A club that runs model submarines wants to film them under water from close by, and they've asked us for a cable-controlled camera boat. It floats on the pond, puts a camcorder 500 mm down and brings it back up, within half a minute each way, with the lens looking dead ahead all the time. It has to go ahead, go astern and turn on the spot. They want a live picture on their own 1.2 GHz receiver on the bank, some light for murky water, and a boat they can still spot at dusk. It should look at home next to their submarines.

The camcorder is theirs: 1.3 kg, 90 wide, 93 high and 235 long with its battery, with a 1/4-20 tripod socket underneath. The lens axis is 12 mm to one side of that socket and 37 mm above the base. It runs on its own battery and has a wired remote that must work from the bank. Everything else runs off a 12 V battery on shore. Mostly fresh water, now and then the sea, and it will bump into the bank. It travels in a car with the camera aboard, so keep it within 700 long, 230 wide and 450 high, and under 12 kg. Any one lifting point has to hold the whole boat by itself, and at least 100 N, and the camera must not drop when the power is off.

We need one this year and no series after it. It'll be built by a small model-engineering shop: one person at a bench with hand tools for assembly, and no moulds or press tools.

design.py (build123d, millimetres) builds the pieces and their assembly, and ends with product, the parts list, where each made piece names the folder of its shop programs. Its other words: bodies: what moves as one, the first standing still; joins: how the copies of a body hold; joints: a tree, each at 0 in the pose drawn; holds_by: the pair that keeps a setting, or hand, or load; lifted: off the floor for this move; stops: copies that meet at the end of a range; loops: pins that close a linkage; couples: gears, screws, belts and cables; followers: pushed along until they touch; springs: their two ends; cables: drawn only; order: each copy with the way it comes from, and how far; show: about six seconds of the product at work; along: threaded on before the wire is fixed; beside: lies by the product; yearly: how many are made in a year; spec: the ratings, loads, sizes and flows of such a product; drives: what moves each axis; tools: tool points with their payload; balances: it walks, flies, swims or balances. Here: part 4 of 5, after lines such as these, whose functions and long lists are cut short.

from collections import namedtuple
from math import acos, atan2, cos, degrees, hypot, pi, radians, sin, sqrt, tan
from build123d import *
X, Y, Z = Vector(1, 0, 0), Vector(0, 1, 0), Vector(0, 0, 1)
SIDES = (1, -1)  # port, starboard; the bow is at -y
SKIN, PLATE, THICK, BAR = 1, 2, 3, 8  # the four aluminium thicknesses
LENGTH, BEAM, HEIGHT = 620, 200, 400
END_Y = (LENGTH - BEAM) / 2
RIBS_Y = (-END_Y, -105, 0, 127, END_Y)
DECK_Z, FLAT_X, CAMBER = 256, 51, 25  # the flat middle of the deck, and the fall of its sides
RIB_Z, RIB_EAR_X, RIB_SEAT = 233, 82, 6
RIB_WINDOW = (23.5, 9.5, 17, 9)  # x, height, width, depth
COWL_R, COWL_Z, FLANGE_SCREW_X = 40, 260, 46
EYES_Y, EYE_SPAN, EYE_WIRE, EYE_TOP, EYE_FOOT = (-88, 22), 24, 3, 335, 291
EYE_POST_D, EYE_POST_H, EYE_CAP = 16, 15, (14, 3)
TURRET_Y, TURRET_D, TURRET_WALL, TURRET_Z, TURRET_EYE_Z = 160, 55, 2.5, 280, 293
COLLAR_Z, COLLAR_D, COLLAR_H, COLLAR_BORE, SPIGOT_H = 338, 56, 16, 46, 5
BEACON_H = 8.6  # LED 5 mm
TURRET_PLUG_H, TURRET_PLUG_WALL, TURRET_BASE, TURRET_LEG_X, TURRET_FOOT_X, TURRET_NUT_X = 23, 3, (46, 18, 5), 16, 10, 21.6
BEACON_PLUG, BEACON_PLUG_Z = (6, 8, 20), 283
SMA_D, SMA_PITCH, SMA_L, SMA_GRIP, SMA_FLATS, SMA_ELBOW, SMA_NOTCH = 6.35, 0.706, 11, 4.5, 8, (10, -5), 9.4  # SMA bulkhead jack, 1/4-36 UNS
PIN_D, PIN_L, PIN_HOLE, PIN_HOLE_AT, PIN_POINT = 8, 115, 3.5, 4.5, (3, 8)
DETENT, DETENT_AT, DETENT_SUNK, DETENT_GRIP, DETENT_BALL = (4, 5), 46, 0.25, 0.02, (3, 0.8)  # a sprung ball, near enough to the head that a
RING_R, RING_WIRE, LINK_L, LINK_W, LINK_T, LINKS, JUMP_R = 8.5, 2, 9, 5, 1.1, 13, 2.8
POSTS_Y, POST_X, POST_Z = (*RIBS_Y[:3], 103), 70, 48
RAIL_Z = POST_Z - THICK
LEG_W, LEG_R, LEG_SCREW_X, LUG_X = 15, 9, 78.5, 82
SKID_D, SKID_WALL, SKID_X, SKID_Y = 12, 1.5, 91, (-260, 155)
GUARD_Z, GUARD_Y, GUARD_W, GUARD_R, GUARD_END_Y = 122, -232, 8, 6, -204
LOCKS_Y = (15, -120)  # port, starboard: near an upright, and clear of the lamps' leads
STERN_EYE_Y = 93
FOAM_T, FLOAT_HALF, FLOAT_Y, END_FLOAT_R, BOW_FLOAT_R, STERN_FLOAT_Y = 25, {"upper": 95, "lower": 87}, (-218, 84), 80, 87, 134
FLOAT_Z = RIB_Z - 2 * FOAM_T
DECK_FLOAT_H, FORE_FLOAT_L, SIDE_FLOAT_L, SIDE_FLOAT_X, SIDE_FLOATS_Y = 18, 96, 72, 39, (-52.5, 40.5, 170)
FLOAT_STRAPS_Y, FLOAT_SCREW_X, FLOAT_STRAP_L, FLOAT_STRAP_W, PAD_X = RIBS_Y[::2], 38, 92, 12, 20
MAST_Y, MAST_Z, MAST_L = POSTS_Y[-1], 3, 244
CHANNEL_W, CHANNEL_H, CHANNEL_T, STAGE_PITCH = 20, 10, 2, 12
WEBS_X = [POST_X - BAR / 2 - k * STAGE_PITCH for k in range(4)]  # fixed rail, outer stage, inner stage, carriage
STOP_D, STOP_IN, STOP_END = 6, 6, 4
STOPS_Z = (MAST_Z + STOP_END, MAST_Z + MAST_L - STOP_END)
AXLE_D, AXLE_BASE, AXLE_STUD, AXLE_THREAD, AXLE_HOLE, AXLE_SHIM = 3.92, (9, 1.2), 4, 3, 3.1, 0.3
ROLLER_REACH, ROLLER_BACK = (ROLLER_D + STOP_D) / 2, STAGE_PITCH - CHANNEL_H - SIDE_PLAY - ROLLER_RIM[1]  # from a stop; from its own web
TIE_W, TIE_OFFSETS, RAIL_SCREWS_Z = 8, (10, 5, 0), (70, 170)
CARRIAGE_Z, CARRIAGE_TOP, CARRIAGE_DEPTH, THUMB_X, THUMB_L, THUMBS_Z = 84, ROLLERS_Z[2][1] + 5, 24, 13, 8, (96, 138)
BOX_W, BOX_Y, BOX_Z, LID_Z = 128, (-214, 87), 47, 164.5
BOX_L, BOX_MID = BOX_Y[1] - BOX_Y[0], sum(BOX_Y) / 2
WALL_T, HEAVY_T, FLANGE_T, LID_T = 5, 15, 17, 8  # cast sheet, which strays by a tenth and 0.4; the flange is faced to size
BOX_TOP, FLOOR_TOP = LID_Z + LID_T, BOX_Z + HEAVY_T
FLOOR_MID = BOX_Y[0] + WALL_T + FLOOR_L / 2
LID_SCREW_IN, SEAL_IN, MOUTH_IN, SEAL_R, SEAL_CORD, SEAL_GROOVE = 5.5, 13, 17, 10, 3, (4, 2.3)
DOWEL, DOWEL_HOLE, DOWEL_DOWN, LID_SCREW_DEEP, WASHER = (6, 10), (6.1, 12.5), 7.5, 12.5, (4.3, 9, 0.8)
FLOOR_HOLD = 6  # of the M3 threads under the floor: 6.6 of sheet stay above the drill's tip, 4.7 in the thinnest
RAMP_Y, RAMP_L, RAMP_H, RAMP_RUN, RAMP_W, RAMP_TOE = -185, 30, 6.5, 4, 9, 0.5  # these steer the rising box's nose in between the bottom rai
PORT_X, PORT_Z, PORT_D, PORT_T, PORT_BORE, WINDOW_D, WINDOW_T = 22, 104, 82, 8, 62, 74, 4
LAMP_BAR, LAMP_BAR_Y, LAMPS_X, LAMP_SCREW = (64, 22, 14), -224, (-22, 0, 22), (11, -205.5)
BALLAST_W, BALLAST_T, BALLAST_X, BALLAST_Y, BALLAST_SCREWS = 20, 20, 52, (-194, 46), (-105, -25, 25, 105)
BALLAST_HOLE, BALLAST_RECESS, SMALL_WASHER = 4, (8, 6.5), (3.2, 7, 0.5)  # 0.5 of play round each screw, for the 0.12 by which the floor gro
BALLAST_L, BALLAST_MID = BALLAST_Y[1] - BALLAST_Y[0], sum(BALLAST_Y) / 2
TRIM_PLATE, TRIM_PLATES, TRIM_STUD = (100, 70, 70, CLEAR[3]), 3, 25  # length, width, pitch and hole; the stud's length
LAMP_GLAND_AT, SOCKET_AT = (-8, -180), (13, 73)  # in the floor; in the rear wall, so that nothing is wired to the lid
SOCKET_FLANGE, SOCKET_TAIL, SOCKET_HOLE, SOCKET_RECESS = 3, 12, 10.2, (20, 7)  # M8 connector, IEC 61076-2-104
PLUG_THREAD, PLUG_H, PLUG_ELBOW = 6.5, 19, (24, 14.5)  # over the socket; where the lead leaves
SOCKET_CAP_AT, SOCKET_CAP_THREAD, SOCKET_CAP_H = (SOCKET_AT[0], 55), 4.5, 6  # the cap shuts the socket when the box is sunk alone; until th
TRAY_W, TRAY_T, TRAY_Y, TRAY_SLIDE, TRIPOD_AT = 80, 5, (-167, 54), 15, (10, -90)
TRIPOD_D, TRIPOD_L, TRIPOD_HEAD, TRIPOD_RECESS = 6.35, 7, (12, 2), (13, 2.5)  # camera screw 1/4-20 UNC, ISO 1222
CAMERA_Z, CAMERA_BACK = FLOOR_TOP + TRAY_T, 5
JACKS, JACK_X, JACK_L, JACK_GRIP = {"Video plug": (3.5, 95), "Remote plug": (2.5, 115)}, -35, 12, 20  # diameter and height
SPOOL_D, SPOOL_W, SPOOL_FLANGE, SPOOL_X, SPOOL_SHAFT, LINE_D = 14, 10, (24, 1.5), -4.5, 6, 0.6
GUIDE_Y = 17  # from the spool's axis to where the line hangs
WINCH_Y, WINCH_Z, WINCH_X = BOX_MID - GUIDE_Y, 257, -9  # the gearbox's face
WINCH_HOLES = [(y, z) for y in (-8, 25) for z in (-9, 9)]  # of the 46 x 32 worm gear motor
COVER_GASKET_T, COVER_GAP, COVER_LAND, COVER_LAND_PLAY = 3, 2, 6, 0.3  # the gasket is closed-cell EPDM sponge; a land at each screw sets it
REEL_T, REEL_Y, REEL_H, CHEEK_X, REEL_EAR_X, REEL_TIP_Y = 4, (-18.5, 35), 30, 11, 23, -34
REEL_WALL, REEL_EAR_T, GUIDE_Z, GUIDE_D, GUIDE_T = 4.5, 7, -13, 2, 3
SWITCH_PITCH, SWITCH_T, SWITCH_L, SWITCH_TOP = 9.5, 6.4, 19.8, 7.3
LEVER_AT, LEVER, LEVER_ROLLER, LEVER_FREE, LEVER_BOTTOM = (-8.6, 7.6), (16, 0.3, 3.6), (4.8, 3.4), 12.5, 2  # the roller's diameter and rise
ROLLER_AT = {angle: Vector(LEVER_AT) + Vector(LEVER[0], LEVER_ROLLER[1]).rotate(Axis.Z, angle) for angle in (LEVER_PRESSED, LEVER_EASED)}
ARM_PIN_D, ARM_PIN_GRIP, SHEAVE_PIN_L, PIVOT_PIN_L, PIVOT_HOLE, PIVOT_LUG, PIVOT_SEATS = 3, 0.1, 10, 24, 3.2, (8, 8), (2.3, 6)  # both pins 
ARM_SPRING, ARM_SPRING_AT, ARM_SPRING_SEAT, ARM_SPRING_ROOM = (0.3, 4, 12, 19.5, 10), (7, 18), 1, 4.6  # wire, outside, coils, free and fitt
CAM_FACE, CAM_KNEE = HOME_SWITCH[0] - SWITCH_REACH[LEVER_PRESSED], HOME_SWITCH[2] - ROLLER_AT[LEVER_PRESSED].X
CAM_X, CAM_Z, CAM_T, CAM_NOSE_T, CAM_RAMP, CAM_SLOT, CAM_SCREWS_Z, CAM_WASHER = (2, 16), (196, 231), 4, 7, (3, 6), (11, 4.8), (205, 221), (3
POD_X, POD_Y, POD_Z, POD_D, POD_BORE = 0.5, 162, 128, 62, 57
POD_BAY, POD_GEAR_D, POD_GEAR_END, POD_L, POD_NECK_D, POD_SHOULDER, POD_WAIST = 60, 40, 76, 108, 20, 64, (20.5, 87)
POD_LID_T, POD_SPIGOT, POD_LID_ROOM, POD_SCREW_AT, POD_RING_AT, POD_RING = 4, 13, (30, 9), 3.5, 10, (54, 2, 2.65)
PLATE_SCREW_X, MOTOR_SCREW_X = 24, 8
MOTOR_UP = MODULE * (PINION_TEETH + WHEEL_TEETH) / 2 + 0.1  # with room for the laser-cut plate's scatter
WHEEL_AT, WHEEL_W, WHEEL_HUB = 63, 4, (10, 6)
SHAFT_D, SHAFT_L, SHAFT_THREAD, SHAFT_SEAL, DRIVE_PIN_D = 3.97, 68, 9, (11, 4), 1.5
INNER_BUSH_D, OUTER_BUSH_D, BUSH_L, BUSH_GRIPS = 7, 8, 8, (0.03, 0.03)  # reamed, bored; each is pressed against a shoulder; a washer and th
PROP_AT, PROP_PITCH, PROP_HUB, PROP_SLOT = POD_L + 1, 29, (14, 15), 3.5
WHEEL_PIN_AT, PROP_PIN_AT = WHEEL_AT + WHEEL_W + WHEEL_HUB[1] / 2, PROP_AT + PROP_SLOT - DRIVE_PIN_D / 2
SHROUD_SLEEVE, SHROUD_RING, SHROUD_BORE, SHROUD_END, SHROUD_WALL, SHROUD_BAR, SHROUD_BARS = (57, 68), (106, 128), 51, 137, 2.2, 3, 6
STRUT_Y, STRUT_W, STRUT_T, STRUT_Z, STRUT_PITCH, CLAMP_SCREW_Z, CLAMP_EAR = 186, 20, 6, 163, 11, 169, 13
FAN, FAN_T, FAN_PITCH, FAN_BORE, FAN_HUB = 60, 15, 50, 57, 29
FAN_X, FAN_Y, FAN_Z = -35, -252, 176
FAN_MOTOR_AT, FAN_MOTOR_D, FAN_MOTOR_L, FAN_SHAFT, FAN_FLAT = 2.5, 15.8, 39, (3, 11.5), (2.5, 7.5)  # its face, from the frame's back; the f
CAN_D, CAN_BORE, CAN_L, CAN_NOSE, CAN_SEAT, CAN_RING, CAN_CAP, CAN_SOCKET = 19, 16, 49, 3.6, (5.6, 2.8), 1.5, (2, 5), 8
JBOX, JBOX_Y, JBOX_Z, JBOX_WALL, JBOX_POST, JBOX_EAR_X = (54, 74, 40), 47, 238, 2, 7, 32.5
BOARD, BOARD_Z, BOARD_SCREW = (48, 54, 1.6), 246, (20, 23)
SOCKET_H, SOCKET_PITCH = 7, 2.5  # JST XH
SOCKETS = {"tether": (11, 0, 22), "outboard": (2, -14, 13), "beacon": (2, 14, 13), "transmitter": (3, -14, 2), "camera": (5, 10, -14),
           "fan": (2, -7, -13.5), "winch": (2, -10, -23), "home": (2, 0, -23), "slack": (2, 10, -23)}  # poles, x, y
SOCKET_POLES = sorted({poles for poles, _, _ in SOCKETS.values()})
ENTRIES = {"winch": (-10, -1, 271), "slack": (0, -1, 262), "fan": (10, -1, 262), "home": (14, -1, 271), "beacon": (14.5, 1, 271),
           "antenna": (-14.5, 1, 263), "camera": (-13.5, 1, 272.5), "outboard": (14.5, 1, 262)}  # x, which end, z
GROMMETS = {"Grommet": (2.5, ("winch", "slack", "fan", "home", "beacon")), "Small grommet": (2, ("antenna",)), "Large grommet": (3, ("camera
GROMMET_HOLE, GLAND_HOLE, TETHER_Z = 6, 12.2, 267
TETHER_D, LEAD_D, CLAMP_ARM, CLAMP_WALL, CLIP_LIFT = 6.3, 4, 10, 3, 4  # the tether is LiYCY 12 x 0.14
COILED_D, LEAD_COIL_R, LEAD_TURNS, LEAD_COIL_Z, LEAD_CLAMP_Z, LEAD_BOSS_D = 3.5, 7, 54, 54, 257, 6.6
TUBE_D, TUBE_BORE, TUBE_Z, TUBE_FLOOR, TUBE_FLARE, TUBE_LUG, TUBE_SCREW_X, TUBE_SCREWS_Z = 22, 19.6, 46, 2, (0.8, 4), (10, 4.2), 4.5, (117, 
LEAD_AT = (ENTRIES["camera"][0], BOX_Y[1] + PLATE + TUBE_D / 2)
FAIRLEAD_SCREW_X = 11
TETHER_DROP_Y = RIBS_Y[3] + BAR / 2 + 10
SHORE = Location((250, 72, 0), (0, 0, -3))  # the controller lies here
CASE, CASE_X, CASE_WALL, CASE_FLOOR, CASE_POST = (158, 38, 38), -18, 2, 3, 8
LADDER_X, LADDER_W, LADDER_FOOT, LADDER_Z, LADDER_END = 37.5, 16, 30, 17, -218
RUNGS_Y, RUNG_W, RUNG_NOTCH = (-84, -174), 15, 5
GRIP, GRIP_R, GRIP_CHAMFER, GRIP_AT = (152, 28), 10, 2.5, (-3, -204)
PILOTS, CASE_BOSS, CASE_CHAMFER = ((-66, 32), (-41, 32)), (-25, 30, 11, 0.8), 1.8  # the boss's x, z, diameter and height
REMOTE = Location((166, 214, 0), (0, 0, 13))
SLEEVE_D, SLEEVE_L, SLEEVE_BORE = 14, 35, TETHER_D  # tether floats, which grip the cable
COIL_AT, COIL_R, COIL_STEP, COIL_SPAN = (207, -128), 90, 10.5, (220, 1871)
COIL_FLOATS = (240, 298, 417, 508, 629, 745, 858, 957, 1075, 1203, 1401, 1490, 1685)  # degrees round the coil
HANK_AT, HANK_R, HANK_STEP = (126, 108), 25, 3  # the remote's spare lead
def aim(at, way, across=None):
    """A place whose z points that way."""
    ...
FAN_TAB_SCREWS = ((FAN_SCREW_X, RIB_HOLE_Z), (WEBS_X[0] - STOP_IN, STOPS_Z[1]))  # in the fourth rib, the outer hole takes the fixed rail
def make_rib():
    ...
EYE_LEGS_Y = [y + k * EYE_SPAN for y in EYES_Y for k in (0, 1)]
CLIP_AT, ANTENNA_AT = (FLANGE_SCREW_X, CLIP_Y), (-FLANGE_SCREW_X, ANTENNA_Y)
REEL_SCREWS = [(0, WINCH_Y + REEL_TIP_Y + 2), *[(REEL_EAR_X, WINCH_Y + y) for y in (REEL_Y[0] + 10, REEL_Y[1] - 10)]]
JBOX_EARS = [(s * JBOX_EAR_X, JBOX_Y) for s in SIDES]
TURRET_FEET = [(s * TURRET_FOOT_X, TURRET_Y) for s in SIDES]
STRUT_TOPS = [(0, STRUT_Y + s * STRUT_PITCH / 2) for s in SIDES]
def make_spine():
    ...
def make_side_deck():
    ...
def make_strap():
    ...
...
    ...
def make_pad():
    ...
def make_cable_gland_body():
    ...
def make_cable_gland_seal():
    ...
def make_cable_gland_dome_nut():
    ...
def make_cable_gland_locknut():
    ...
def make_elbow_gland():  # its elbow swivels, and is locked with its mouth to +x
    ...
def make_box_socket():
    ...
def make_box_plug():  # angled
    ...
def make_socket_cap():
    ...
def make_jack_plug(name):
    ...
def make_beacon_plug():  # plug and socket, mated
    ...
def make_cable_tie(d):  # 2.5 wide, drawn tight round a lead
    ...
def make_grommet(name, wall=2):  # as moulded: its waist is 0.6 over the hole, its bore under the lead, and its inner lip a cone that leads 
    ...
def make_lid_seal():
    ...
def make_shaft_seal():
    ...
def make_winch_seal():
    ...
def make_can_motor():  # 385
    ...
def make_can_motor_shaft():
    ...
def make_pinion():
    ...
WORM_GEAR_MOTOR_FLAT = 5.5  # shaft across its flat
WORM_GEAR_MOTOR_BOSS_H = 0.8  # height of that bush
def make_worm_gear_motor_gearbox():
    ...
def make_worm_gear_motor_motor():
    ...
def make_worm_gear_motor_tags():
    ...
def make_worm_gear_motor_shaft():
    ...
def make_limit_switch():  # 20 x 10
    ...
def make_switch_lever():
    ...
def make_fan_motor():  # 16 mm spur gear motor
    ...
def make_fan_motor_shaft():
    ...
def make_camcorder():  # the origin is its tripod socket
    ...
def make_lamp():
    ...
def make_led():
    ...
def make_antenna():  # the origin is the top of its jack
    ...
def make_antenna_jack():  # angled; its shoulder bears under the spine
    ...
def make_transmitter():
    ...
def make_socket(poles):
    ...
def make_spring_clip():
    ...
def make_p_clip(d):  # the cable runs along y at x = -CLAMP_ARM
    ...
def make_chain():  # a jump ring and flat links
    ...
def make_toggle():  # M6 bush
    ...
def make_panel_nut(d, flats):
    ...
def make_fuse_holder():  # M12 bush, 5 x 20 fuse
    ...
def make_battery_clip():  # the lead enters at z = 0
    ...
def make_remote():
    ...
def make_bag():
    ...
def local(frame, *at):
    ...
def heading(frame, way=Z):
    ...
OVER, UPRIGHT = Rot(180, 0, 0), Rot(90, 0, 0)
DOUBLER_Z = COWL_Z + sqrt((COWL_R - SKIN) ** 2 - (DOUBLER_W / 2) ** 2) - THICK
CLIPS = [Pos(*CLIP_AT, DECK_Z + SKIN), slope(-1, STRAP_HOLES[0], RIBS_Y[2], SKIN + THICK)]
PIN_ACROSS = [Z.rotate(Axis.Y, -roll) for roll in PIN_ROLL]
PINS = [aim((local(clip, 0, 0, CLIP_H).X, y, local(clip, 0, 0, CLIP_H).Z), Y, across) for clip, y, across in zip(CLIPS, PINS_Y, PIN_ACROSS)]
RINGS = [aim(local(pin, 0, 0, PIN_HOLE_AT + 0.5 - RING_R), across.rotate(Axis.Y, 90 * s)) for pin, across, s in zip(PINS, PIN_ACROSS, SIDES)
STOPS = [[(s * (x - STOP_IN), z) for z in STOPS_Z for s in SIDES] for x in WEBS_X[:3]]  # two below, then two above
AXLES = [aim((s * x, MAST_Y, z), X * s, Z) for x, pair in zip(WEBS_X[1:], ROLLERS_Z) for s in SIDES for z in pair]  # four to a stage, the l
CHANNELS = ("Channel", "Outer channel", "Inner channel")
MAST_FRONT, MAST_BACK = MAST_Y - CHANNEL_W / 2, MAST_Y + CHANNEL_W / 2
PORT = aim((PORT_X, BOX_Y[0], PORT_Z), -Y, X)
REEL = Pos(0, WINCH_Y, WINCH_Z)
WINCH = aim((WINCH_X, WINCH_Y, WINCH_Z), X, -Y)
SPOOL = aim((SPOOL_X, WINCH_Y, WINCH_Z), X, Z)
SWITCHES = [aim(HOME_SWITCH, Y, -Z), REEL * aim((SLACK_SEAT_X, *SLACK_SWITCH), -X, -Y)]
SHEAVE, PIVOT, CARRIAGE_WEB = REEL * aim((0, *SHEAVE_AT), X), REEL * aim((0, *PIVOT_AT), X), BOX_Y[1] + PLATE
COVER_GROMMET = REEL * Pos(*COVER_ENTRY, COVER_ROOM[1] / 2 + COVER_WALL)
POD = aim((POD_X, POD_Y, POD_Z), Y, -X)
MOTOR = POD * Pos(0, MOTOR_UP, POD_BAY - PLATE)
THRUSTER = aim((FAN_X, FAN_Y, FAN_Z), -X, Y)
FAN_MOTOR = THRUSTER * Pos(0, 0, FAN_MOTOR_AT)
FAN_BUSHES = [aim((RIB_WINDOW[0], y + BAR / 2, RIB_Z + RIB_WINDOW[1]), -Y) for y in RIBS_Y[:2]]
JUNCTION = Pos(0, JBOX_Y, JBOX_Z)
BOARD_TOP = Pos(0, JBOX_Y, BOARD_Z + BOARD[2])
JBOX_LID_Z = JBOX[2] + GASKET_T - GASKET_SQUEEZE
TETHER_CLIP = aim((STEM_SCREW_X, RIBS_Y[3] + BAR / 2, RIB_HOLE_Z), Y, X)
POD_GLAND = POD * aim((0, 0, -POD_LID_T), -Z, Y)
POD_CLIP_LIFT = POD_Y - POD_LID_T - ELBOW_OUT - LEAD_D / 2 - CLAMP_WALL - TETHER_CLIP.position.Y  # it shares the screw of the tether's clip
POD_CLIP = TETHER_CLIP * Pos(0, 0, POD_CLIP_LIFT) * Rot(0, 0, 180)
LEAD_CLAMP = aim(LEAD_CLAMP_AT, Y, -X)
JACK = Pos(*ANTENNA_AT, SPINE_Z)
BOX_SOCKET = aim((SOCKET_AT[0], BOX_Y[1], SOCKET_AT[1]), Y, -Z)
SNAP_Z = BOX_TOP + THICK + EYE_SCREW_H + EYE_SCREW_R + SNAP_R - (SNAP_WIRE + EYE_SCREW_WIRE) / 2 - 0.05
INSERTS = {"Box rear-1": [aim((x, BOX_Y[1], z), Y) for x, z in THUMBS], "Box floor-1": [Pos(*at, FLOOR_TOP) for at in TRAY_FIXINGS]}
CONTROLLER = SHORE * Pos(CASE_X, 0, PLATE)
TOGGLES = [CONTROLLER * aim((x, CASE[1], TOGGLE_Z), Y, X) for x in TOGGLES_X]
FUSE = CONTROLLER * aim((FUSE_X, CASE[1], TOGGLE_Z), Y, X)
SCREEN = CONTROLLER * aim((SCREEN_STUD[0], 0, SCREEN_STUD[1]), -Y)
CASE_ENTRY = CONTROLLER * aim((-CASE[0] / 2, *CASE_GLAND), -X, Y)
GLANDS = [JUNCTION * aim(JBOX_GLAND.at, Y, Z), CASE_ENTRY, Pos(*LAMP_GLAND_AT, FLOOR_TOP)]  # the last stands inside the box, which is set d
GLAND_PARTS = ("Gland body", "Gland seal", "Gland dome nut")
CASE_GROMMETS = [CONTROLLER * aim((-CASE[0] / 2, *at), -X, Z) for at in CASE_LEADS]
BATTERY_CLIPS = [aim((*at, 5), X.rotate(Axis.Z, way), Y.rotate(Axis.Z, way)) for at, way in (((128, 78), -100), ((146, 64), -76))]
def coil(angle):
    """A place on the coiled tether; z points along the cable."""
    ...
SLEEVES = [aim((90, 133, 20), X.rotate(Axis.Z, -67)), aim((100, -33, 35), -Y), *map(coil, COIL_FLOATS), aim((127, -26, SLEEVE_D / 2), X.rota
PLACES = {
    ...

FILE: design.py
    "Eye post": [Pos(0, y, COWL_Z + COWL_R + PLATE) for y in EYES_Y],
    "Eye cap": [Pos(0, y, COWL_Z + COWL_R + PLATE + EYE_POST_H) for y in EYES_Y],
    "Doubler": [Pos(0, y + EYE_SPAN / 2, DOUBLER_Z) * Rot(0, 0, 90) for y in EYES_Y],
    "Eye nut": [Pos(0, y, DOUBLER_Z) * OVER for y in EYE_LEGS_Y],
    "Turret bracket": [Pos(0, TURRET_Y, DECK_Z)],
    "Turret bracket screw": [Pos(*at, DECK_Z + TURRET_BASE[2]) for at in TURRET_FEET],
    "Turret nut": [aim((s * TURRET_NUT_X, TURRET_Y, TURRET_EYE_Z), -X * s, Z) for s in SIDES],
    "Turret": [Pos(0, TURRET_Y, TURRET_Z)],
    "Collar": [Pos(0, TURRET_Y, COLLAR_Z)],
    "Collar screw": [Pos(0, TURRET_Y, COLLAR_Z) * COLLAR_SCREW * Pos(0, 0, SPIGOT_R + 3 - COLLAR_D / 2)],
    "Dome": [Pos(0, TURRET_Y, COLLAR_Z + COLLAR_H)],
    "Beacon": [Pos(0, TURRET_Y, HEIGHT - BEACON_H)],
    "Beacon plug": [Pos(TURRET_LEG_X - BEACON_PLUG[0] / 2, TURRET_Y, BEACON_PLUG_Z)],
    "Turret eye": [aim((s * TURRET_D / 2, TURRET_Y, TURRET_EYE_Z), X * s, Z) for s in SIDES],
    "Antenna jack": [JACK],
    "Antenna nut": [Pos(*ANTENNA_AT, DECK_Z) * Rot(0, 0, 90)],
    "Antenna": [JACK * Pos(0, 0, SMA_L)],
    "Spring clip": CLIPS,
    "Lock pin": PINS,
    "Detent": [pin * aim((DETENT_SUNK - PIN_D / 2, 0, DETENT_AT), -X) for pin in PINS],
    "Pin ring": RINGS,
    "Chain": [aim(ring.position + across * RING_R, heading(ring), Y.cross(heading(ring))) for ring, across in zip(RINGS, PIN_ACROSS)],
    "Front upright": [Pos(s * POST_X, POSTS_Y[0], POST_Z) for s in SIDES],
    "Middle upright": [Pos(s * POST_X, y, POST_Z) for y in POSTS_Y[1:3] for s in SIDES],
    "Rear upright": [Pos(s * POST_X, POSTS_Y[3], POST_Z) for s in SIDES],
    "Upright screw": [Pos(s * POST_X, y, RIB_Z + RIB_SEAT) for y in POSTS_Y[:3] for s in SIDES],
    "Bottom rail": [Pos(POST_X, 0, RAIL_Z), Pos(-POST_X, 0, POST_Z) * Rot(0, 180, 0)],
    "Bottom rail screw": [Pos(s * POST_X, y, RAIL_Z) * OVER for s in SIDES for y in POSTS_Y],
    "Lock eye": [aim((s * POST_X, y, RAIL_Z), -Z, Y) for s, y in zip(SIDES, LOCKS_Y)],
    "Stern eye": [aim((LEG_SCREW_X, STERN_EYE_Y, RAIL_Z), -Z, X)],
    "Leg": [Pos(s * LEG_SCREW_X, y, POST_Z) * Rot(0, 0, 90 - 90 * s) for s in SIDES for y in POSTS_Y],
    "Leg screw": [Pos(s * LEG_SCREW_X, y, POST_Z + PLATE) for s in SIDES for y in POSTS_Y],
    "Skid": [aim((s * SKID_X, SKID_Y[0], SKID_D / 2), Y) for s in SIDES],
    "Guard": [Pos(0, GUARD_Y, GUARD_Z)],
    "Guard screw": [aim((s * GUARD_HALF, POSTS_Y[0], GUARD_Z), X * s) for s in SIDES],
    "Upper float": [Pos(0, 0, FLOAT_Z + FOAM_T)],
    "Lower float": [Pos(0, 0, FLOAT_Z)],
    "Stern float": [Pos(0, END_Y, RIB_Z - k * FOAM_T) for k in (1, 2)],
    "Fore float": [Pos(0, (RIBS_Y[0] + RIBS_Y[1]) / 2, RIB_Z)],
    "Side float": [Pos(0, y, RIB_Z) * Rot(0, 0, 90 - 90 * s) for y in SIDE_FLOATS_Y for s in SIDES],
    "Float spacer": [Pos(s * FLOAT_SCREW_X, y, FLOAT_Z) for y in FLOAT_STRAPS_Y for s in SIDES],
    "Float strap": [Pos(0, y, FLOAT_Z - PLATE) for y in FLOAT_STRAPS_Y],
    "Float screw": [Pos(s * FLOAT_SCREW_X, y, FLOAT_Z - PLATE) * OVER for y in FLOAT_STRAPS_Y for s in SIDES],
    "Pad": [Pos(s * PAD_X, y, FLOAT_Z - PLATE) for y in FLOAT_STRAPS_Y[:2] for s in SIDES],
    **{name: [Pos(s * x, MAST_Y, MAST_Z) * Rot(0, 0, 90 * s) for s in SIDES] for name, x in zip(CHANNELS, WEBS_X)},
    "Channel screw": [aim((s * (WEBS_X[0] - CHANNEL_T), MAST_Y, z), -X * s) for s in SIDES for z in POST_CROSS_Z["rear"]],
    "Axle shim": AXLES,
    "Roller axle": [axle * Pos(0, 0, AXLE_SHIM) for axle in AXLES],
    "Roller": [axle * Pos(0, 0, ROLLER_BACK) for axle in AXLES],
    "Axle nut": [axle * Pos(0, 0, -CHANNEL_T) * OVER for axle in AXLES],
    "Stop sleeve": [aim((x, MAST_FRONT + CHANNEL_T, z), Y) for stage in STOPS for x, z in stage],
    "Fixed spacer": [aim((x, MAST_BACK, z), Y) for x, z in STOPS[0]],
    "Outer spacer": [aim((x, MAST_BACK, z), Y) for x, z in STOPS[1]],
    "Fixed tie": [aim((0, MAST_BACK + TIE_OFFSETS[0], STOPS_Z[0]), Y, X)],
    "Outer tie": [aim((0, MAST_BACK + TIE_OFFSETS[1], z), Y, X) for z in STOPS_Z],
    "Inner tie": [aim((0, MAST_BACK + TIE_OFFSETS[2], z), Y, X) for z in STOPS_Z],
    "Fixed stop screw": [*[aim((x, MAST_BACK + TIE_OFFSETS[0] + PLATE, z), Y) for x, z in STOPS[0][:2]], *[aim((x, MAST_FRONT, z), -Y) for x, z in STOPS[0][2:]]],
    "Outer stop screw": [aim((x, MAST_BACK + TIE_OFFSETS[1] + PLATE, z), Y) for x, z in STOPS[1]],
    "Inner stop screw": [aim((x, MAST_BACK + TIE_OFFSETS[2] + PLATE, z), Y) for x, z in STOPS[2]],
    "Stop nut": [aim((x, MAST_FRONT, z), -Y, Z) for x, z in (*STOPS[0][:2], *STOPS[1], *STOPS[2])],
    "Carriage": [Pos(0, BOX_Y[1], CARRIAGE_Z)],
    "Thumb screw": [aim((x, CARRIAGE_WEB, z), Y) for x, z in THUMBS],
    "Home cam": [Pos(0, CARRIAGE_WEB, CAM_KNEE)],
    "Cam washer": [aim((x, CARRIAGE_WEB + CAM_T, z), Y) for x, z in CAM_SCREWS],
    "Carriage screw": [aim((x, BOX_Y[1], z), -Y) for x, z in TUBE_SCREWS + CAM_SCREWS],
    "Carriage nut": [aim((x, CARRIAGE_WEB + grip, z), Y) for screws, grip in ((TUBE_SCREWS, TUBE_LUG[1]), (CAM_SCREWS, CAM_T + CAM_WASHER[2])) for x, z in screws],
    "Lead tube": [Pos(*LEAD_AT, TUBE_Z)],
    "Lead tie": [Pos(*LEAD_AT, TUBE_Z - 1.25) * Rot(0, 0, 180) * OVER],
    "Fairlead": [Pos(*LEAD_AT, STOPS_Z[1])],
    "Fairlead screw": [aim((LEAD_AT[0] + s * FAIRLEAD_SCREW_X, MAST_BACK + PLATE, STOPS_Z[1]), Y) for s in SIDES],
    "Box floor": [Pos(0, FLOOR_MID, BOX_Z)],
    "Box side": [aim((s * (BOX_W / 2 - WALL_T), BOX_MID + WALL_T / 2, WALL_MID), X * s, Y) for s in SIDES],
    "Box front": [aim((0, BOX_Y[0] + WALL_T, WALL_MID), -Y, X)],
    "Box rear": [aim((0, BOX_Y[1], WALL_MID), -Y, X)],
    "Box flange": [Pos(0, BOX_MID, LID_Z - FLANGE_T)],
    "Cross dowel": [aim((x, BOX_MID + y, LID_Z - DOWEL_DOWN), Z, way) for (x, y), way in zip(LID_SCREWS, DOWEL_WAYS)],
    "Lid seal": [Pos(0, BOX_MID, LID_Z - SEAL_GROOVE[1] + SEAL_CORD / 2)],
    "Box lid": [Pos(0, BOX_MID, LID_Z)],
    "Lid ramp": [Pos(s * BOX_W / 2, RAMP_Y, BOX_TOP) * Rot(0, 0, 90 - 90 * s) for s in SIDES],
    "Insert": [at for places in INSERTS.values() for at in places],
    "Lid washer": [Pos(x, BOX_MID + y, BOX_TOP) for x, y in LID_SCREWS if y],
    "Lid screw": [Pos(x, BOX_MID + y, BOX_TOP + WASHER[2]) for x, y in LID_SCREWS if y],
    "Bail": [Pos(0, BOX_MID, BOX_TOP)],
    "Bail screw": [Pos(x, BOX_MID, BOX_TOP + THICK) for x, y in LID_SCREWS if not y],
    "Bail eye": [aim((0, BOX_MID, BOX_TOP + THICK), Z, Y)],
    "Line snap": [Pos(0, BOX_MID, SNAP_Z)],
    "Box socket": [BOX_SOCKET],
    "Box socket nut": [BOX_SOCKET * Pos(0, 0, SOCKET_RECESS[1] - HEAVY_T) * OVER],
    "Box plug": [BOX_SOCKET * Pos(0, 0, SOCKET_FLANGE)],
    "Socket cap": [aim((SOCKET_CAP_AT[0], BOX_Y[1], SOCKET_CAP_AT[1]), Y)],
    "Port ring": [PORT],
    "Window": [PORT * Pos(0, 0, PORT_T - WINDOW_T)],
    "Lamp bar": [Pos(0, LAMP_BAR_MID, BOX_Z - LAMP_BAR[2] / 2)],
    "Lamp": [aim((x, LAMP_BAR_Y, BOX_Z - LAMP_BAR[2] / 2), -Y) for x in LAMPS_X],
    "Lamp bar screw": [Pos(*at, BOX_Z - LAMP_BAR[2]) * OVER for at in LAMP_SCREWS],
    "Ballast": [Pos(s * BALLAST_X, BALLAST_MID, BOX_Z - BALLAST_T / 2) for s in SIDES],
    "Ballast washer": [Pos(*at, BOX_Z - BALLAST_T + BALLAST_RECESS[1]) * OVER for at in BALLAST_BOLTS],
    "Ballast screw": [Pos(*at, BOX_Z - BALLAST_T + BALLAST_RECESS[1] - SMALL_WASHER[2]) * OVER for at in BALLAST_BOLTS],
    "Trim stud": [Pos(*at, BOX_Z + FLOOR_HOLD - TRIM_STUD) * OVER for at in TRIM_STUDS],
    "Trim plate": [Pos(0, BOX_MID, BOX_Z - (k + 1) * PLATE) * Rot(0, 0, 90) for k in range(TRIM_PLATES)],
    "Trim nut": [Pos(*at, BOX_Z - TRIM_PLATES * PLATE) * OVER for at in TRIM_STUDS],
    "Camera tray": [Pos(0, 0, FLOOR_TOP)],
    "Tray keeper": [Pos(*TRAY_FIXINGS[0], FLOOR_TOP)],
    "Tray bolt": [Pos(*TRAY_FIXINGS[1], CAMERA_Z)],
    "Camcorder": [Pos(*TRIPOD_AT, CAMERA_Z)],
    **{name: [aim((JACK_X, CAMERA_BACK, z), Y)] for name, (_, z) in JACKS.items()},
    "Tripod screw": [Pos(*TRIPOD_AT, FLOOR_TOP + TRIPOD_RECESS[1]) * OVER],
    "Winch cover": [REEL],
    "Winch gasket": [REEL * aim((WINCH_X - COVER_GASKET_T, 0, 0), X, Y)],
    "Winch seal": [WINCH * Pos(0, 0, WORM_GEAR_MOTOR_BOSS_H)],
    "Cover screw": [REEL * aim((WINCH_X + REEL_T, *at), X) for at in COVER_SCREWS],
    "Reel frame": [REEL],
    "Reel cheek": [REEL],
    "Cheek screw": [REEL * aim((CHEEK_X + REEL_T, *at), X) for at in CHEEK_SCREWS],
    "Reel screw": [Pos(*at, DECK_Z + REEL_EAR_T) for at in REEL_SCREWS],
    "Reel bush": [REEL * aim((CHEEK_X, 0, 0), -X)],
    **{f"Winch {part}": [WINCH] for part in ("gearbox", "motor", "motor tags")},
    "Winch shaft": [aim(WINCH.position, X, Z)],
    "Winch motor screw": [REEL * aim((WINCH_X + REEL_T, *at), X) for at in WINCH_HOLES],
    "Spool": [SPOOL],
    "Spool screw": [SPOOL * aim((WORM_GEAR_MOTOR_FLAT - SPOOL_SHAFT / 2 + SPOOL_SCREW, 0, SPOOL_BODY / 2), X)],
    "Slack arm": [REEL],
    "Sheave": [SHEAVE],
    "Sheave pin": [SHEAVE * Pos(0, 0, ARM_X[0])],
    "Pivot pin": [PIVOT * Pos(0, 0, CHEEK_X + PIVOT_SEATS[1] - PIVOT_PIN_L)],
    "Arm spring": [REEL * Pos(*ARM_SPRING_AT, LEDGE_Z - ARM_SPRING_SEAT)],
    "Limit switch": SWITCHES,
    "Switch lever": [switch * Pos(*LEVER_AT, SWITCH_T / 2) * Rot(0, 0, angle) for switch, angle in zip(SWITCHES, ROLLER_AT)],
    "Switch screw": [switch * Pos(s * SWITCH_PITCH / 2, 0, SWITCH_T) for switch in SWITCHES for s in SIDES],
    "Strut": [Pos(0, STRUT_Y, STRUT_Z)],
    "Strut screw": [Pos(*at, DECK_Z) for at in STRUT_TOPS],
    "Band clamp": [Pos(POD_X, STRUT_Y, POD_Z)],
    "Clamp screw": [aim((-STRUT_T / 2 - SKIN, y, CLAMP_SCREW_Z), -X) for _, y in STRUT_TOPS],
    "Clamp nut": [aim((POD_X + CLAMP_EAR_X + SKIN / 2, y, CLAMP_SCREW_Z), X, Z) for _, y in STRUT_TOPS],
    "Pod": [POD],
    "Pod lid": [POD],
    "Pod gland": [POD_GLAND],
    "Pod seal": [POD * Pos(0, 0, POD_RING_AT)],
    "Pod lid screw": [POD * aim(way * POD_D / 2 + Z * POD_SCREW_AT, way) for way in POD_LID_WAYS],
    "Motor plate": [POD * Pos(0, 0, POD_BAY - PLATE)],
    "Motor plate screw": [POD * Pos(s * PLATE_SCREW_X, 0, POD_BAY - PLATE) * OVER for s in SIDES],
    "Outboard motor": [MOTOR],
    "Outboard motor shaft": [MOTOR],
    "Outboard motor screw": [MOTOR * Pos(s * MOTOR_SCREW_X, 0, PLATE) for s in SIDES],
    "Pinion": [POD * Pos(0, MOTOR_UP, WHEEL_AT - 1) * Rot(0, 0, -90)],
    "Gear wheel": [POD * Pos(0, 0, WHEEL_AT)],
    "Propeller shaft": [POD * Pos(0, 0, WHEEL_AT)],
    "Drive pin": [POD * aim((-5, 0, at), X, -Z) for at in (WHEEL_PIN_AT, PROP_PIN_AT)],  # slots forward: the hub bears on the closed side
    "Inner thrust washer": [POD * Pos(0, 0, WHEEL_AT + WHEEL_L)],
    "Outer thrust washer": [POD * Pos(0, 0, PROP_AT - 0.8)],
    "Inner bush": [POD * Pos(0, 0, POD_GEAR_END) * OVER],
    "Outer bush": [POD * Pos(0, 0, BUSH_SHOULDER)],
    "Shaft seal": [POD * Pos(0, 0, POD_NECK[-1][1])],
    "Propeller": [POD * Pos(0, 0, PROP_AT)],
    "Propeller nut": [POD * Pos(0, 0, PROP_AT + PROP_HUB[1])],
    "Shroud": [POD],
    "Shroud screw": [POD * aim(way * (SHROUD_R + SHROUD_WALL) + Z * POD_SHOULDER, way) for way in POD_LID_WAYS],
    "Fan bracket": [Pos(FAN_X, FAN_Y, FAN_Z)],
    "Fan bracket screw": [aim((-x, RIBS_Y[0] - BAR / 2 - THICK, z), -Y) for x, z in FAN_TAB_SCREWS],
    "Lead grommet": FAN_BUSHES,
    "Fan frame": [THRUSTER],
    "Fan rotor": [THRUSTER],
    **{name: [FAN_MOTOR] for name in ("Fan can", "Fan motor", "Fan motor shaft")},
    "Fan seal": [FAN_MOTOR * Pos(0, 0, CAN_SEAT[1] - 0.9)],
    "Fan cap": [FAN_MOTOR * Pos(0, 0, -CAN_L)],
    "Fan screw": [THRUSTER * Pos(*at, FAN_T) for at in FAN_HOLES],
    "Fan nut": [THRUSTER * Pos(*at, -THICK) * OVER for at in FAN_HOLES],
    "Junction box": [JUNCTION],
    "Junction box screw": [Pos(*at, DECK_Z + THICK) for at in JBOX_EARS],
    "Gasket": [JUNCTION * Pos(0, 0, JBOX[2])],
    "Junction lid": [JUNCTION * Pos(0, 0, JBOX_LID_Z)],
    "Junction lid screw": [JUNCTION * Pos(*at, JBOX_LID_Z + PLATE) for at in JBOX_SCREWS],
    "Board": [Pos(0, JBOX_Y, BOARD_Z)],
    "Board screw": [BOARD_TOP * Pos(*at) for at in BOARD_SCREWS],
    **{f"Socket {n}": [BOARD_TOP * Pos(x, y) for poles, x, y in SOCKETS.values() if poles == n] for n in SOCKET_POLES},
    "Transmitter": [aim((JBOX_WALL - JBOX[0] / 2, JBOX_Y, TETHER_Z), X, Y)],
    **{name: [aim((x, JBOX_Y + end * JBOX[1] / 2, z), Y * end) for x, end, z in map(ENTRIES.get, leads)] + [*CASE_GROMMETS, COVER_GROMMET] * (name == "Grommet") for name, (_, leads) in GROMMETS.items()},
    **{name: GLANDS for name in GLAND_PARTS},
    "Gland locknut": GLANDS[:2],  # the third is screwed into the box's floor
    "Clip spacer": [TETHER_CLIP],
    "Tether clip": [TETHER_CLIP * Pos(0, 0, CLIP_LIFT)],
    "Pod clip spacer": [TETHER_CLIP * Pos(0, 0, CLIP_LIFT + 2)],
    "Pod lead clip": [POD_CLIP],
    "Tether clip screw": [POD_CLIP * Pos(0, 0, 2)],
    "Lead clamp": [LEAD_CLAMP],
    "Lead clamp screw": [LEAD_CLAMP * Pos(0, 0, 2)],
    "Cable tie": [grommet * Pos(0, 0, -CASE_WALL - 3.75) * OVER for grommet in CASE_GROMMETS],  # takes a pull on the lead
    "Tether float": [at * Pos(0, 0, -SLEEVE_L / 2) for at in SLEEVES],
    "Controller case": [CONTROLLER],
    "Controller lid": [CONTROLLER * Pos(0, 0, CASE[2])],
    "Controller lid screw": [CONTROLLER * Pos(*at, CASE[2] + THICK) for at in CASE_LID_SCREWS],
    "Ladder rail": [SHORE * Pos(s * LADDER_X) * Rot(0, 0, -90) for s in SIDES],
    "Rung": [SHORE * Pos(0, y, LADDER_Z + PLATE / 2) for y in RUNGS_Y],
    "Rung rivet": [SHORE * Pos(s * LADDER_X, y, LADDER_Z + 1.5 * PLATE) for y in RUNGS_Y for s in SIDES],
    "Ladder screw": [CONTROLLER * Pos(*at, -PLATE) * OVER for at in CASE_FEET],
    "Ladder nut": [CONTROLLER * Pos(*at, CASE_FLOOR) for at in CASE_FEET],
    "Grip": [SHORE * Pos(*GRIP_AT, LADDER_Z + (PLATE + GRIP[1]) / 2)],
    "Grip screw": [SHORE * Pos(s * LADDER_X, GRIP_AT[1], LADDER_Z - PLATE / 2) * OVER for s in SIDES],
    "Screen screw": [SCREEN],
    "Screen nut": [SCREEN * Pos(0, 0, -CASE_WALL) * OVER],
    "Drive switch": TOGGLES[:3],
    "Master switch": TOGGLES[3:],
    "Switch nut": TOGGLES,
    "Pilot lamp": [CONTROLLER * Pos(*at, CASE[2] - 1) for at in PILOTS],
    "Fuse holder": [FUSE],
    "Fuse nut": [FUSE * Pos(0, 0, -CASE_WALL) * OVER],
    "Red clip": BATTERY_CLIPS[:1],
    "Black clip": BATTERY_CLIPS[1:],
    "Remote": [REMOTE * Pos(0, 0, 0.3)],
    "Bag": [REMOTE],
}


def copies(name, shape):
    return [at * shape for at in PLACES[name]]


if __name__ == "__main__":
    assembly = Compound(children=[
        *copies("Spine", make_spine()),  # Spine
        *copies("Rib", make_rib()),  # Rib
        *copies("Spine screw", make_sunk_screw(3, 8)),  # Spine screw
        *copies("Side deck", make_side_deck()),  # Side deck
        *copies("Strap", make_strap()),  # Strap
        *copies("Fore deck strip", make_fore_deck_strip()),  # Fore deck strip
        *copies("Middle deck strip", make_middle_deck_strip()),  # Middle deck strip
        *copies("Aft deck strip", make_aft_deck_strip()),  # Aft deck strip
        *copies("Strap screw", make_button_screw(3, 10)),  # Strap screw
        *copies("Stem", make_stem()),  # Stem
        *copies("Stem screw", make_button_screw(3, 10)),  # Stem screw
        *copies("End deck", make_end_deck()),  # End deck
        *copies("Stern deck screw", make_button_screw(3, 10)),  # Stern deck screw
        *copies("Stern deck nut", make_nut(3, 2.4)),  # Stern deck nut
        *copies("Cone", make_cone()),  # Cone
        *copies("Cone screw", make_button_screw(3, 12)),  # Cone screw
        *copies("Bow rim", make_bow_rim()),  # Bow rim
        *copies("Stern rim", make_stern_rim()),  # Stern rim
        *copies("Side rim", make_side_rim()),  # Side rim
        *copies("Rim screw", make_button_screw(3, 8)),  # Rim screw

        *copies("Rim end screw", make_tapping_screw(2.9, 9.5)),  # Rim end screw
        *copies("Fish plate", make_fish_plate()),  # Fish plate
        *copies("Rim rivet", make_rivet(SKIN + PLATE)),  # Rim rivet
        *copies("Bow rivet", make_rivet(PLATE)),  # Bow rivet
        *copies("Fore cowl", make_fore_cowl()),  # Fore cowl
        *copies("Middle cowl", make_middle_cowl()),  # Middle cowl
        *copies("Aft cowl", make_aft_cowl()),  # Aft cowl
        *copies("Flange plate", make_flange_plate()),  # Flange plate
        *copies("Cowl screw", make_button_screw(3, 5)),  # Cowl screw
        *copies("Seam band", make_seam_band()),  # Seam band
        *copies("Band screw", make_button_screw(3, 10)),  # Band screw
        *copies("Fore end plate", make_fore_end_plate()),  # Fore end plate
        *copies("Aft end plate", make_aft_end_plate()),  # Aft end plate
        *copies("Edging", make_edging()),  # Edging
        *copies("Arch", make_arch()),  # Arch
        *copies("Lifting eye", make_lifting_eye()),  # Lifting eye
        *copies("Eye post", make_eye_post()),  # Eye post
        *copies("Eye cap", make_sleeve(EYE_WIRE, *EYE_CAP)),  # Eye cap
        *copies("Eye band", make_eye_band()),  # Eye band
        *copies("Eye band screw", make_button_screw(3, 6)),  # Eye band screw
        *copies("Doubler", make_doubler()),  # Doubler
        *copies("Eye nut", make_nut(3, 2.4, 1.6)),  # Eye nut
        *copies("Turret bracket", make_turret_bracket()),  # Turret bracket
        *copies("Turret bracket screw", make_button_screw(3, 8)),  # Turret bracket screw
        *copies("Turret nut", make_nut(3, 2.4)),  # Turret nut
        *copies("Turret", make_turret()),  # Turret
        *copies("Collar", make_collar()),  # Collar
        *copies("Collar screw", make_set_screw(3, 3)),  # Collar screw
        *copies("Dome", make_dome()),  # Dome
        *copies("Beacon", make_led()),  # Beacon
        *copies("Beacon plug", make_beacon_plug()),  # Beacon plug
        *copies("Turret eye", make_eye_screw(10)),  # Turret eye
        *copies("Antenna jack", make_antenna_jack()),  # Antenna jack
        *copies("Antenna nut", make_panel_nut(SMA_D, SMA_FLATS)),  # Antenna nut
        *copies("Antenna", make_antenna()),  # Antenna
        *copies("Spring clip", make_spring_clip()),  # Spring clip
        *copies("Lock pin", make_lock_pin()),  # Lock pin
        *copies("Detent", make_detent()),  # Detent
        *copies("Pin ring", make_ring(RING_R, RING_WIRE)),  # Pin ring
        *copies("Chain", make_chain()),  # Chain
        *copies("Front upright", make_front_upright()),  # Front upright
        *copies("Middle upright", make_middle_upright()),  # Middle upright
        *copies("Rear upright", make_rear_upright()),  # Rear upright
        *copies("Upright screw", make_cap_screw(4, 16)),  # Upright screw
        *copies("Bottom rail", make_bottom_rail()),  # Bottom rail
        *copies("Bottom rail screw", make_button_screw(4, 12)),  # Bottom rail screw
        *copies("Lock eye", make_eye_screw(3)),  # Lock eye
        *copies("Stern eye", make_eye_screw(3)),  # Stern eye
        *copies("Leg", make_leg()),  # Leg
        *copies("Leg screw", make_button_screw(3, 5)),  # Leg screw
        *copies("Skid", make_skid()),  # Skid
        *copies("Guard", make_guard()),  # Guard
        *copies("Guard screw", make_button_screw(3, 8)),  # Guard screw
        *copies("Upper float", make_upper_float()),  # Upper float
        *copies("Lower float", make_lower_float()),  # Lower float
        *copies("Stern float", make_stern_float()),  # Stern float
        *copies("Fore float", make_fore_float()),  # Fore float
        *copies("Side float", make_side_float()),  # Side float
        *copies("Float spacer", make_float_spacer()),  # Float spacer
        *copies("Float strap", make_float_strap()),  # Float strap
        *copies("Float screw", make_cap_screw(4, 60)),  # Float screw
        *copies("Pad", make_pad()),  # Pad
        *copies("Channel", make_channel()),  # Channel
        *copies("Outer channel", make_outer_channel()),  # Outer channel
        *copies("Inner channel", make_inner_channel()),  # Inner channel
        *copies("Channel screw", make_button_screw(3, 8)),  # Channel screw
        *copies("Axle shim", make_sleeve(3.2, AXLE_BASE[0], AXLE_SHIM)),  # Axle shim
        *copies("Roller axle", make_roller_axle()),  # Roller axle
        *copies("Roller", make_roller()),  # Roller
        *copies("Axle nut", make_nut(3, 1.5)),  # Axle nut
        *copies("Stop sleeve", make_sleeve(3.2, STOP_D, CHANNEL_W - 2 * CHANNEL_T)),  # Stop sleeve
        *copies("Fixed spacer", make_sleeve(3.2, STOP_D, TIE_OFFSETS[0])),  # Fixed spacer
        *copies("Outer spacer", make_sleeve(3.2, STOP_D, TIE_OFFSETS[1])),  # Outer spacer
        *copies("Fixed tie", make_fixed_tie()),  # Fixed tie
        *copies("Outer tie", make_outer_tie()),  # Outer tie
        *copies("Inner tie", make_inner_tie()),  # Inner tie
        *copies("Fixed stop screw", make_button_screw(3, 35)),  # Fixed stop screw
        *copies("Outer stop screw", make_button_screw(3, 30)),  # Outer stop screw
        *copies("Inner stop screw", make_button_screw(3, 25)),  # Inner stop screw
        *copies("Stop nut", make_nut(3, 2.4)),  # Stop nut
        *copies("Carriage", make_carriage()),  # Carriage
        *copies("Thumb screw", make_thumb_screw()),  # Thumb screw
        *copies("Home cam", make_home_cam()),  # Home cam
        *copies("Cam washer", make_sleeve(*CAM_WASHER)),  # Cam washer
        *copies("Carriage screw", make_sunk_screw(3, 12)),  # Carriage screw
        *copies("Carriage nut", make_nut(3, 2.4, 1.6)),  # Carriage nut
        *copies("Lead tube", make_lead_tube()),  # Lead tube
        *copies("Lead tie", make_cable_tie(COILED_D)),  # Lead tie
        *copies("Fairlead", make_fairlead()),  # Fairlead
        *copies("Fairlead screw", make_tapping_screw(2.2, 6.5)),  # Fairlead screw
        *copies("Box floor", make_box_floor()),  # Box floor
        *copies("Box side", make_box_side()),  # Box side
        *copies("Box front", make_box_front()),  # Box front
        *copies("Box rear", make_box_rear()),  # Box rear
        *copies("Box flange", make_box_flange()),  # Box flange
        *copies("Cross dowel", make_cross_dowel()),  # Cross dowel
        *copies("Lid seal", make_lid_seal()),  # Lid seal
        *copies("Box lid", make_box_lid()),  # Box lid
        *copies("Lid ramp", make_lid_ramp()),  # Lid ramp
        *copies("Insert", make_insert()),  # Insert
        *copies("Lid washer", make_sleeve(*WASHER)),  # Lid washer
        *copies("Lid screw", make_button_screw(4, 20)),  # Lid screw
        *copies("Bail", make_bail()),  # Bail
        *copies("Bail screw", make_button_screw(4, 20)),  # Bail screw
        *copies("Bail eye", make_eye_screw(6)),  # Bail eye
        *copies("Line snap", make_line_snap()),  # Line snap
        *copies("Box socket", make_box_socket()),  # Box socket
        *copies("Box socket nut", make_panel_nut(10, 13)),  # Box socket nut
        *copies("Box plug", make_box_plug()),  # Box plug
        *copies("Socket cap", make_socket_cap()),  # Socket cap
        *copies("Port ring", make_port_ring()),  # Port ring
        *copies("Window", make_window()),  # Window
        *copies("Lamp bar", make_lamp_bar()),  # Lamp bar
        *copies("Lamp", make_lamp()),  # Lamp
        *copies("Lamp bar screw", make_cap_screw(3, 20)),  # Lamp bar screw
        *copies("Ballast", make_ballast()),  # Ballast
        *copies("Ballast washer", make_sleeve(*SMALL_WASHER)),  # Ballast washer
        *copies("Ballast screw", make_cap_screw(3, 20)),  # Ballast screw
        *copies("Trim stud", make_stud(3, TRIM_STUD)),  # Trim stud
        *copies("Trim plate", make_trim_plate()),  # Trim plate
        *copies("Trim nut", make_nut(3, 2.4, 1.6)),  # Trim nut
        *copies("Camera tray", make_camera_tray()),  # Camera tray
        *copies("Tray keeper", make_tray_keeper()),  # Tray keeper
        *copies("Tray bolt", make_tray_bolt()),  # Tray bolt
        *copies("Camcorder", make_camcorder()),  # Camcorder
        *copies("Video plug", make_jack_plug("Video plug")),  # Video plug
        *copies("Remote plug", make_jack_plug("Remote plug")),  # Remote plug
        *copies("Tripod screw", make_tripod_screw()),  # Tripod screw
        *copies("Winch cover", make_winch_cover()),  # Winch cover
        *copies("Winch gasket", make_winch_gasket()),  # Winch gasket
        *copies("Winch seal", make_winch_seal()),  # Winch seal
        *copies("Cover screw", make_tapping_screw(2.2, 13)),  # Cover screw
        *copies("Reel frame", make_reel_frame()),  # Reel frame
        *copies("Reel cheek", make_reel_cheek()),  # Reel cheek
        *copies("Cheek screw", make_tapping_screw(2.2, 9.5)),  # Cheek screw
        *copies("Reel screw", make_button_screw(3, 10)),  # Reel screw
        *copies("Reel bush", make_flanged_bush(6, 10, 6, 14)),  # Reel bush
        *copies("Winch gearbox", make_worm_gear_motor_gearbox()),  # Winch gearbox
        *copies("Winch motor", make_worm_gear_motor_motor()),  # Winch motor
        *copies("Winch motor tags", make_worm_gear_motor_tags()),  # Winch motor tags
        *copies("Winch shaft", make_worm_gear_motor_shaft()),  # Winch shaft
        *copies("Winch motor screw", make_sunk_screw(3, 8)),  # Winch motor screw
        *copies("Spool", make_spool()),  # Spool
        *copies("Spool screw", make_set_screw(3, SPOOL_SCREW)),  # Spool screw
        *copies("Slack arm", make_slack_arm()),  # Slack arm
        *copies("Sheave", make_sheave()),  # Sheave
        *copies("Sheave pin", make_dowel_pin(ARM_PIN_D, SHEAVE_PIN_L)),  # Sheave pin
        *copies("Pivot pin", make_dowel_pin(ARM_PIN_D, PIVOT_PIN_L)),  # Pivot pin
        *copies("Arm spring", make_arm_spring()),  # Arm spring
        *copies("Limit switch", make_limit_switch()),  # Limit switch
        *copies("Switch lever", make_switch_lever()),  # Switch lever
        *copies("Switch screw", make_tapping_screw(2.2, 13)),  # Switch screw
        *copies("Strut", make_strut()),  # Strut
        *copies("Strut screw", make_button_screw(3, 10)),  # Strut screw
        *copies("Band clamp", make_band_clamp()),  # Band clamp
        *copies("Clamp screw", make_button_screw(3, 16)),  # Clamp screw
        *copies("Clamp nut", make_nut(3, 2.4, 1.6)),  # Clamp nut
        *copies("Pod", make_pod()),  # Pod
        *copies("Pod lid", make_pod_lid()),  # Pod lid
        *copies("Pod gland", make_elbow_gland()),  # Pod gland
        *copies("Pod seal", make_ring((POD_RING[0] + POD_RING[1]) / 2, POD_RING[1])),  # Pod seal
        *copies("Pod lid screw", make_button_screw(3, 10)),  # Pod lid screw
        *copies("Motor plate", make_motor_plate()),  # Motor plate
        *copies("Motor plate screw", make_button_screw(3, 8)),  # Motor plate screw
        *copies("Outboard motor", make_can_motor()),  # Outboard motor
        *copies("Outboard motor shaft", make_can_motor_shaft()),  # Outboard motor shaft
        *copies("Outboard motor screw", make_cap_screw(2.5, 5)),  # Outboard motor screw
        *copies("Pinion", make_pinion()),  # Pinion
        *copies("Gear wheel", make_gear_wheel()),  # Gear wheel
        *copies("Propeller shaft", make_propeller_shaft()),  # Propeller shaft
        *copies("Drive pin", make_spring_pin(DRIVE_PIN_D, 10)),  # Drive pin
        *copies("Inner thrust washer", make_sleeve(4.2, 10, 0.8)),  # Inner thrust washer
        *copies("Outer thrust washer", make_sleeve(4.2, 15, 0.8)),  # Outer thrust washer
        *copies("Inner bush", make_flanged_bush(4, INNER_BUSH_D, BUSH_L, 11)),  # Inner bush
        *copies("Outer bush", make_sleeve(4, OUTER_BUSH_D, BUSH_L)),  # Outer bush
        *copies("Shaft seal", make_shaft_seal()),  # Shaft seal
        *copies("Propeller", make_propeller()),  # Propeller
        *copies("Propeller nut", make_nut(4, 3.2, 1.8)),  # Propeller nut
        *copies("Shroud", make_shroud()),  # Shroud
        *copies("Shroud screw", make_button_screw(3, 8)),  # Shroud screw
        *copies("Fan bracket", make_fan_bracket()),  # Fan bracket
        *copies("Fan bracket screw", make_button_screw(3, 10)),  # Fan bracket screw
        *copies("Lead grommet", make_sleeve(3.4, RIB_WINDOW[3], BAR)),  # Lead grommet
        *copies("Fan frame", make_fan_frame()),  # Fan frame
        *copies("Fan rotor", make_fan_rotor()),  # Fan rotor
        *copies("Fan can", make_fan_can()),  # Fan can
        *copies("Fan motor", make_fan_motor()),  # Fan motor
        *copies("Fan motor shaft", make_fan_motor_shaft()),  # Fan motor shaft
        *copies("Fan seal", make_ring((FAN_SHAFT[0] + CAN_RING) / 2, CAN_RING)),  # Fan seal
        *copies("Fan cap", make_fan_cap()),  # Fan cap
        *copies("Fan screw", make_button_screw(4, 25)),  # Fan screw
        *copies("Fan nut", make_nut(4, 3.2, 1.8)),  # Fan nut
        *copies("Junction box", make_junction_box()),  # Junction box
        *copies("Junction box screw", make_button_screw(3, 6)),  # Junction box screw
        *copies("Gasket", make_gasket()),  # Gasket
        *copies("Junction lid", make_junction_lid()),  # Junction lid
        *copies("Junction lid screw", make_tapping_screw(2.9, 9.5)),  # Junction lid screw
        *copies("Board", make_board()),  # Board
        *copies("Board screw", make_tapping_screw(2.2, 6.5)),  # Board screw
        *copies("Socket 2", make_socket(2)),  # Socket 2
        *copies("Socket 3", make_socket(3)),  # Socket 3
        *copies("Socket 5", make_socket(5)),  # Socket 5
        *copies("Socket 11", make_socket(11)),  # Socket 11
        *copies("Transmitter", make_transmitter()),  # Transmitter
        *copies("Grommet", make_grommet("Grommet")),  # Grommet
        *copies("Small grommet", make_grommet("Small grommet")),  # Small grommet
        *copies("Large grommet", make_grommet("Large grommet")),  # Large grommet
        *copies("Cable tie", make_cable_tie(3)),  # Cable tie
        *copies("Gland body", make_cable_gland_body()),  # Gland body
        *copies("Gland seal", make_cable_gland_seal()),  # Gland seal
        *copies("Gland dome nut", make_cable_gland_dome_nut()),  # Gland dome nut
        *copies("Gland locknut", make_cable_gland_locknut()),  # Gland locknut
        *copies("Clip spacer", make_sleeve(3.2, STOP_D, CLIP_LIFT)),  # Clip spacer
        *copies("Tether clip", make_p_clip(TETHER_D)),  # Tether clip
        *copies("Pod clip spacer", make_sleeve(3.2, STOP_D, POD_CLIP_LIFT - CLIP_LIFT - 2)),  # Pod clip spacer
        *copies("Pod lead clip", make_p_clip(LEAD_D)),  # Pod lead clip
        *copies("Tether clip screw", make_button_screw(3, 20)),  # Tether clip screw
        *copies("Lead clamp", make_p_clip(COILED_D)),  # Lead clamp
        *copies("Lead clamp screw", make_tapping_screw(2.9, 9.5)),  # Lead clamp screw
        *copies("Tether float", make_sleeve(SLEEVE_BORE, SLEEVE_D, SLEEVE_L)),  # Tether float
        *copies("Controller case", make_controller_case()),  # Controller case
        *copies("Controller lid", make_controller_lid()),  # Controller lid
        *copies("Controller lid screw", make_tapping_screw(2.9, 9.5)),  # Controller lid screw
        *copies("Ladder rail", make_ladder_rail()),  # Ladder rail
        *copies("Rung", make_rung()),  # Rung
        *copies("Rung rivet", make_rivet(2 * PLATE)),  # Rung rivet
        *copies("Ladder screw", make_sunk_screw(3, 8)),  # Ladder screw
        *copies("Ladder nut", make_nut(3, 2.4)),  # Ladder nut
        *copies("Grip", make_grip()),  # Grip
        *copies("Grip screw", make_tapping_screw(2.9, 16)),  # Grip screw
        *copies("Screen screw", make_button_screw(3, 6)),  # Screen screw
        *copies("Screen nut", make_nut(3, 2.4)),  # Screen nut
        *copies("Drive switch", make_toggle()),  # Drive switch
        *copies("Master switch", make_toggle()),  # Master switch
        *copies("Switch nut", make_panel_nut(6, 8)),  # Switch nut
        *copies("Pilot lamp", make_led()),  # Pilot lamp
        *copies("Fuse holder", make_fuse_holder()),  # Fuse holder
        *copies("Fuse nut", make_panel_nut(12, 15)),  # Fuse nut
        *copies("Red clip", make_battery_clip()),  # Red clip
        *copies("Black clip", make_battery_clip()),  # Black clip
        *copies("Remote", make_remote()),  # Remote
        *copies("Bag", make_bag()),  # Bag
    ])


# ======== Cables

def lead(d, points, finish="black rubber"):
    """points: (place, direction), on the hull unless a body is named first."""
    return {"d": d, "finish": finish, "through": [[(p[0] if len(p) > 2 else "hull"), list(Vector(p[-2])), list(Vector(p[-1]).normalized())] for p in points]}


def along(frame, *spots):
    return [(local(frame, 0, 0, z), heading(frame) * (1 if spots[-1] >= spots[0] else -1)) for z in spots]


def socket(name):
    return local(BOARD_TOP, *SOCKETS[name][1:], SOCKET_H - 1), Z


def grommet(name):
    x, end, z = ENTRIES[name]
    return [((x, JBOX_Y + end * (JBOX[1] / 2 + out), z), Y * end) for out in (-JBOX_WALL - 1.5, 1.5)]


def from_board(name):
    """Up from a socket and out through its grommet."""
    return [socket(name), *grommet(name)]


def sleeve(k):
    return along(SLEEVES[k], -SLEEVE_L / 2, SLEEVE_L / 2)


COIL_MARKS = sorted([*COIL_FLOATS, *[a for a in range(*COIL_SPAN, 30) if all(abs(a - f) > 26 for f in COIL_FLOATS)]])
TETHER = [*along(GLANDS[0], -JBOX_POST, 21), ((0, TETHER_DROP_Y - 19, TETHER_Z), Y), ((0, TETHER_DROP_Y, TETHER_Z - 19), -Z), ((0, TETHER_DROP_Y, 200), -Z),
          ((42, TETHER_DROP_Y, 140), (0.4, 0.1, -1)), ((56, 178, 60), (0.1, 0.2, -1)), *sleeve(0), ((104, 70, 26), -Y), *sleeve(1), ((105, -112, 14), (0.2, -1, -0.3)),
          *[p for a in COIL_MARKS for p in (sleeve(2 + COIL_FLOATS.index(a)) if a in COIL_FLOATS else along(coil(a), 0))],
          ((208, -70, 13), (-0.6, 1, 0)), ((178, -48, 13), (-1, 0.3, 0)), *sleeve(-1), ((104, 12, 5), (0.1, 1, 0)), ((110, 64, 12), (0, 1, 0.2)), *along(CASE_ENTRY, 21, -7)]
LEAD_QUARTERS = 4 * LEAD_TURNS
LEAD_HELIX = [(("hull", "outer stage", "inner stage", "camera")[4 * k // (LEAD_QUARTERS + 1)], Vector(*LEAD_AT, LEAD_COIL_Z + COILED_D * (LEAD_TURNS - k / 4)) + X.rotate(Axis.Z, -90 * k) * LEAD_COIL_R,
               (-Y).rotate(Axis.Z, -90 * k) - Z * 0.08) for k in range(LEAD_QUARTERS + 1)]
PLUG_TAIL = local(BOX_SOCKET, PLUG_ELBOW[0], 0, SOCKET_FLANGE + PLUG_ELBOW[1])
BEACON_LOOP = [(Vector(0, TURRET_Y, 318 + 2 * k) + X.rotate(Axis.Z, 90 * k) * 16, Y.rotate(Axis.Z, 90 * k) + Z * 0.08) for k in range(1, 9)]  # the turret lifts off by this slack, and bares the plug
HANK = [(Vector(*HANK_AT, 2) - X.rotate(Axis.Z, 90 * k) * (HANK_R - HANK_STEP * k / 4), (-Y).rotate(Axis.Z, 90 * k)) for k in range(16)]
LAMP_Z, LAMP_BACK = BOX_Z - LAMP_BAR[2] / 2, LAMP_BAR_Y + LAMP_BAR[1] - 2
SPLICE = local(BOX_SOCKET, 0, 0, -SOCKET_TAIL)  # the socket's solder ends
LAMP_FORK = (LAMP_GLAND_AT[0], LAMP_GLAND_AT[1] - 9, BOX_Z - 11)
MOTOR_TAG, WINCH_TAGS = local(MOTOR, 9, 0, -42.8), [local(WINCH, -66, s * 8, -12) for s in SIDES]
CLIP_FORK = (134, 112, 6)
LINE_AT = local(REEL, 0, GUIDE_Y, GUIDE_Z - GUIDE_T / 2)


def clipped(clip, d):
    """Down through a cable clamp."""
    return [(local(clip, -CLAMP_ARM, 0, d / 2 + CLAMP_WALL) + Z * z, -Z) for z in (4.5, -4.5)]


def tags(switch, x=0):
    return local(switch, x, 0, -CASE_WALL - 14)


def camera_loop(y):
    """Slack behind the camcorder, by which it is lifted out before it is unplugged."""
    return [("camera", Vector(-20, y - k, 118) + (-X).rotate(Axis.Y, 90 * k) * 22, Z.rotate(Axis.Y, 90 * k)) for k in range(5)]
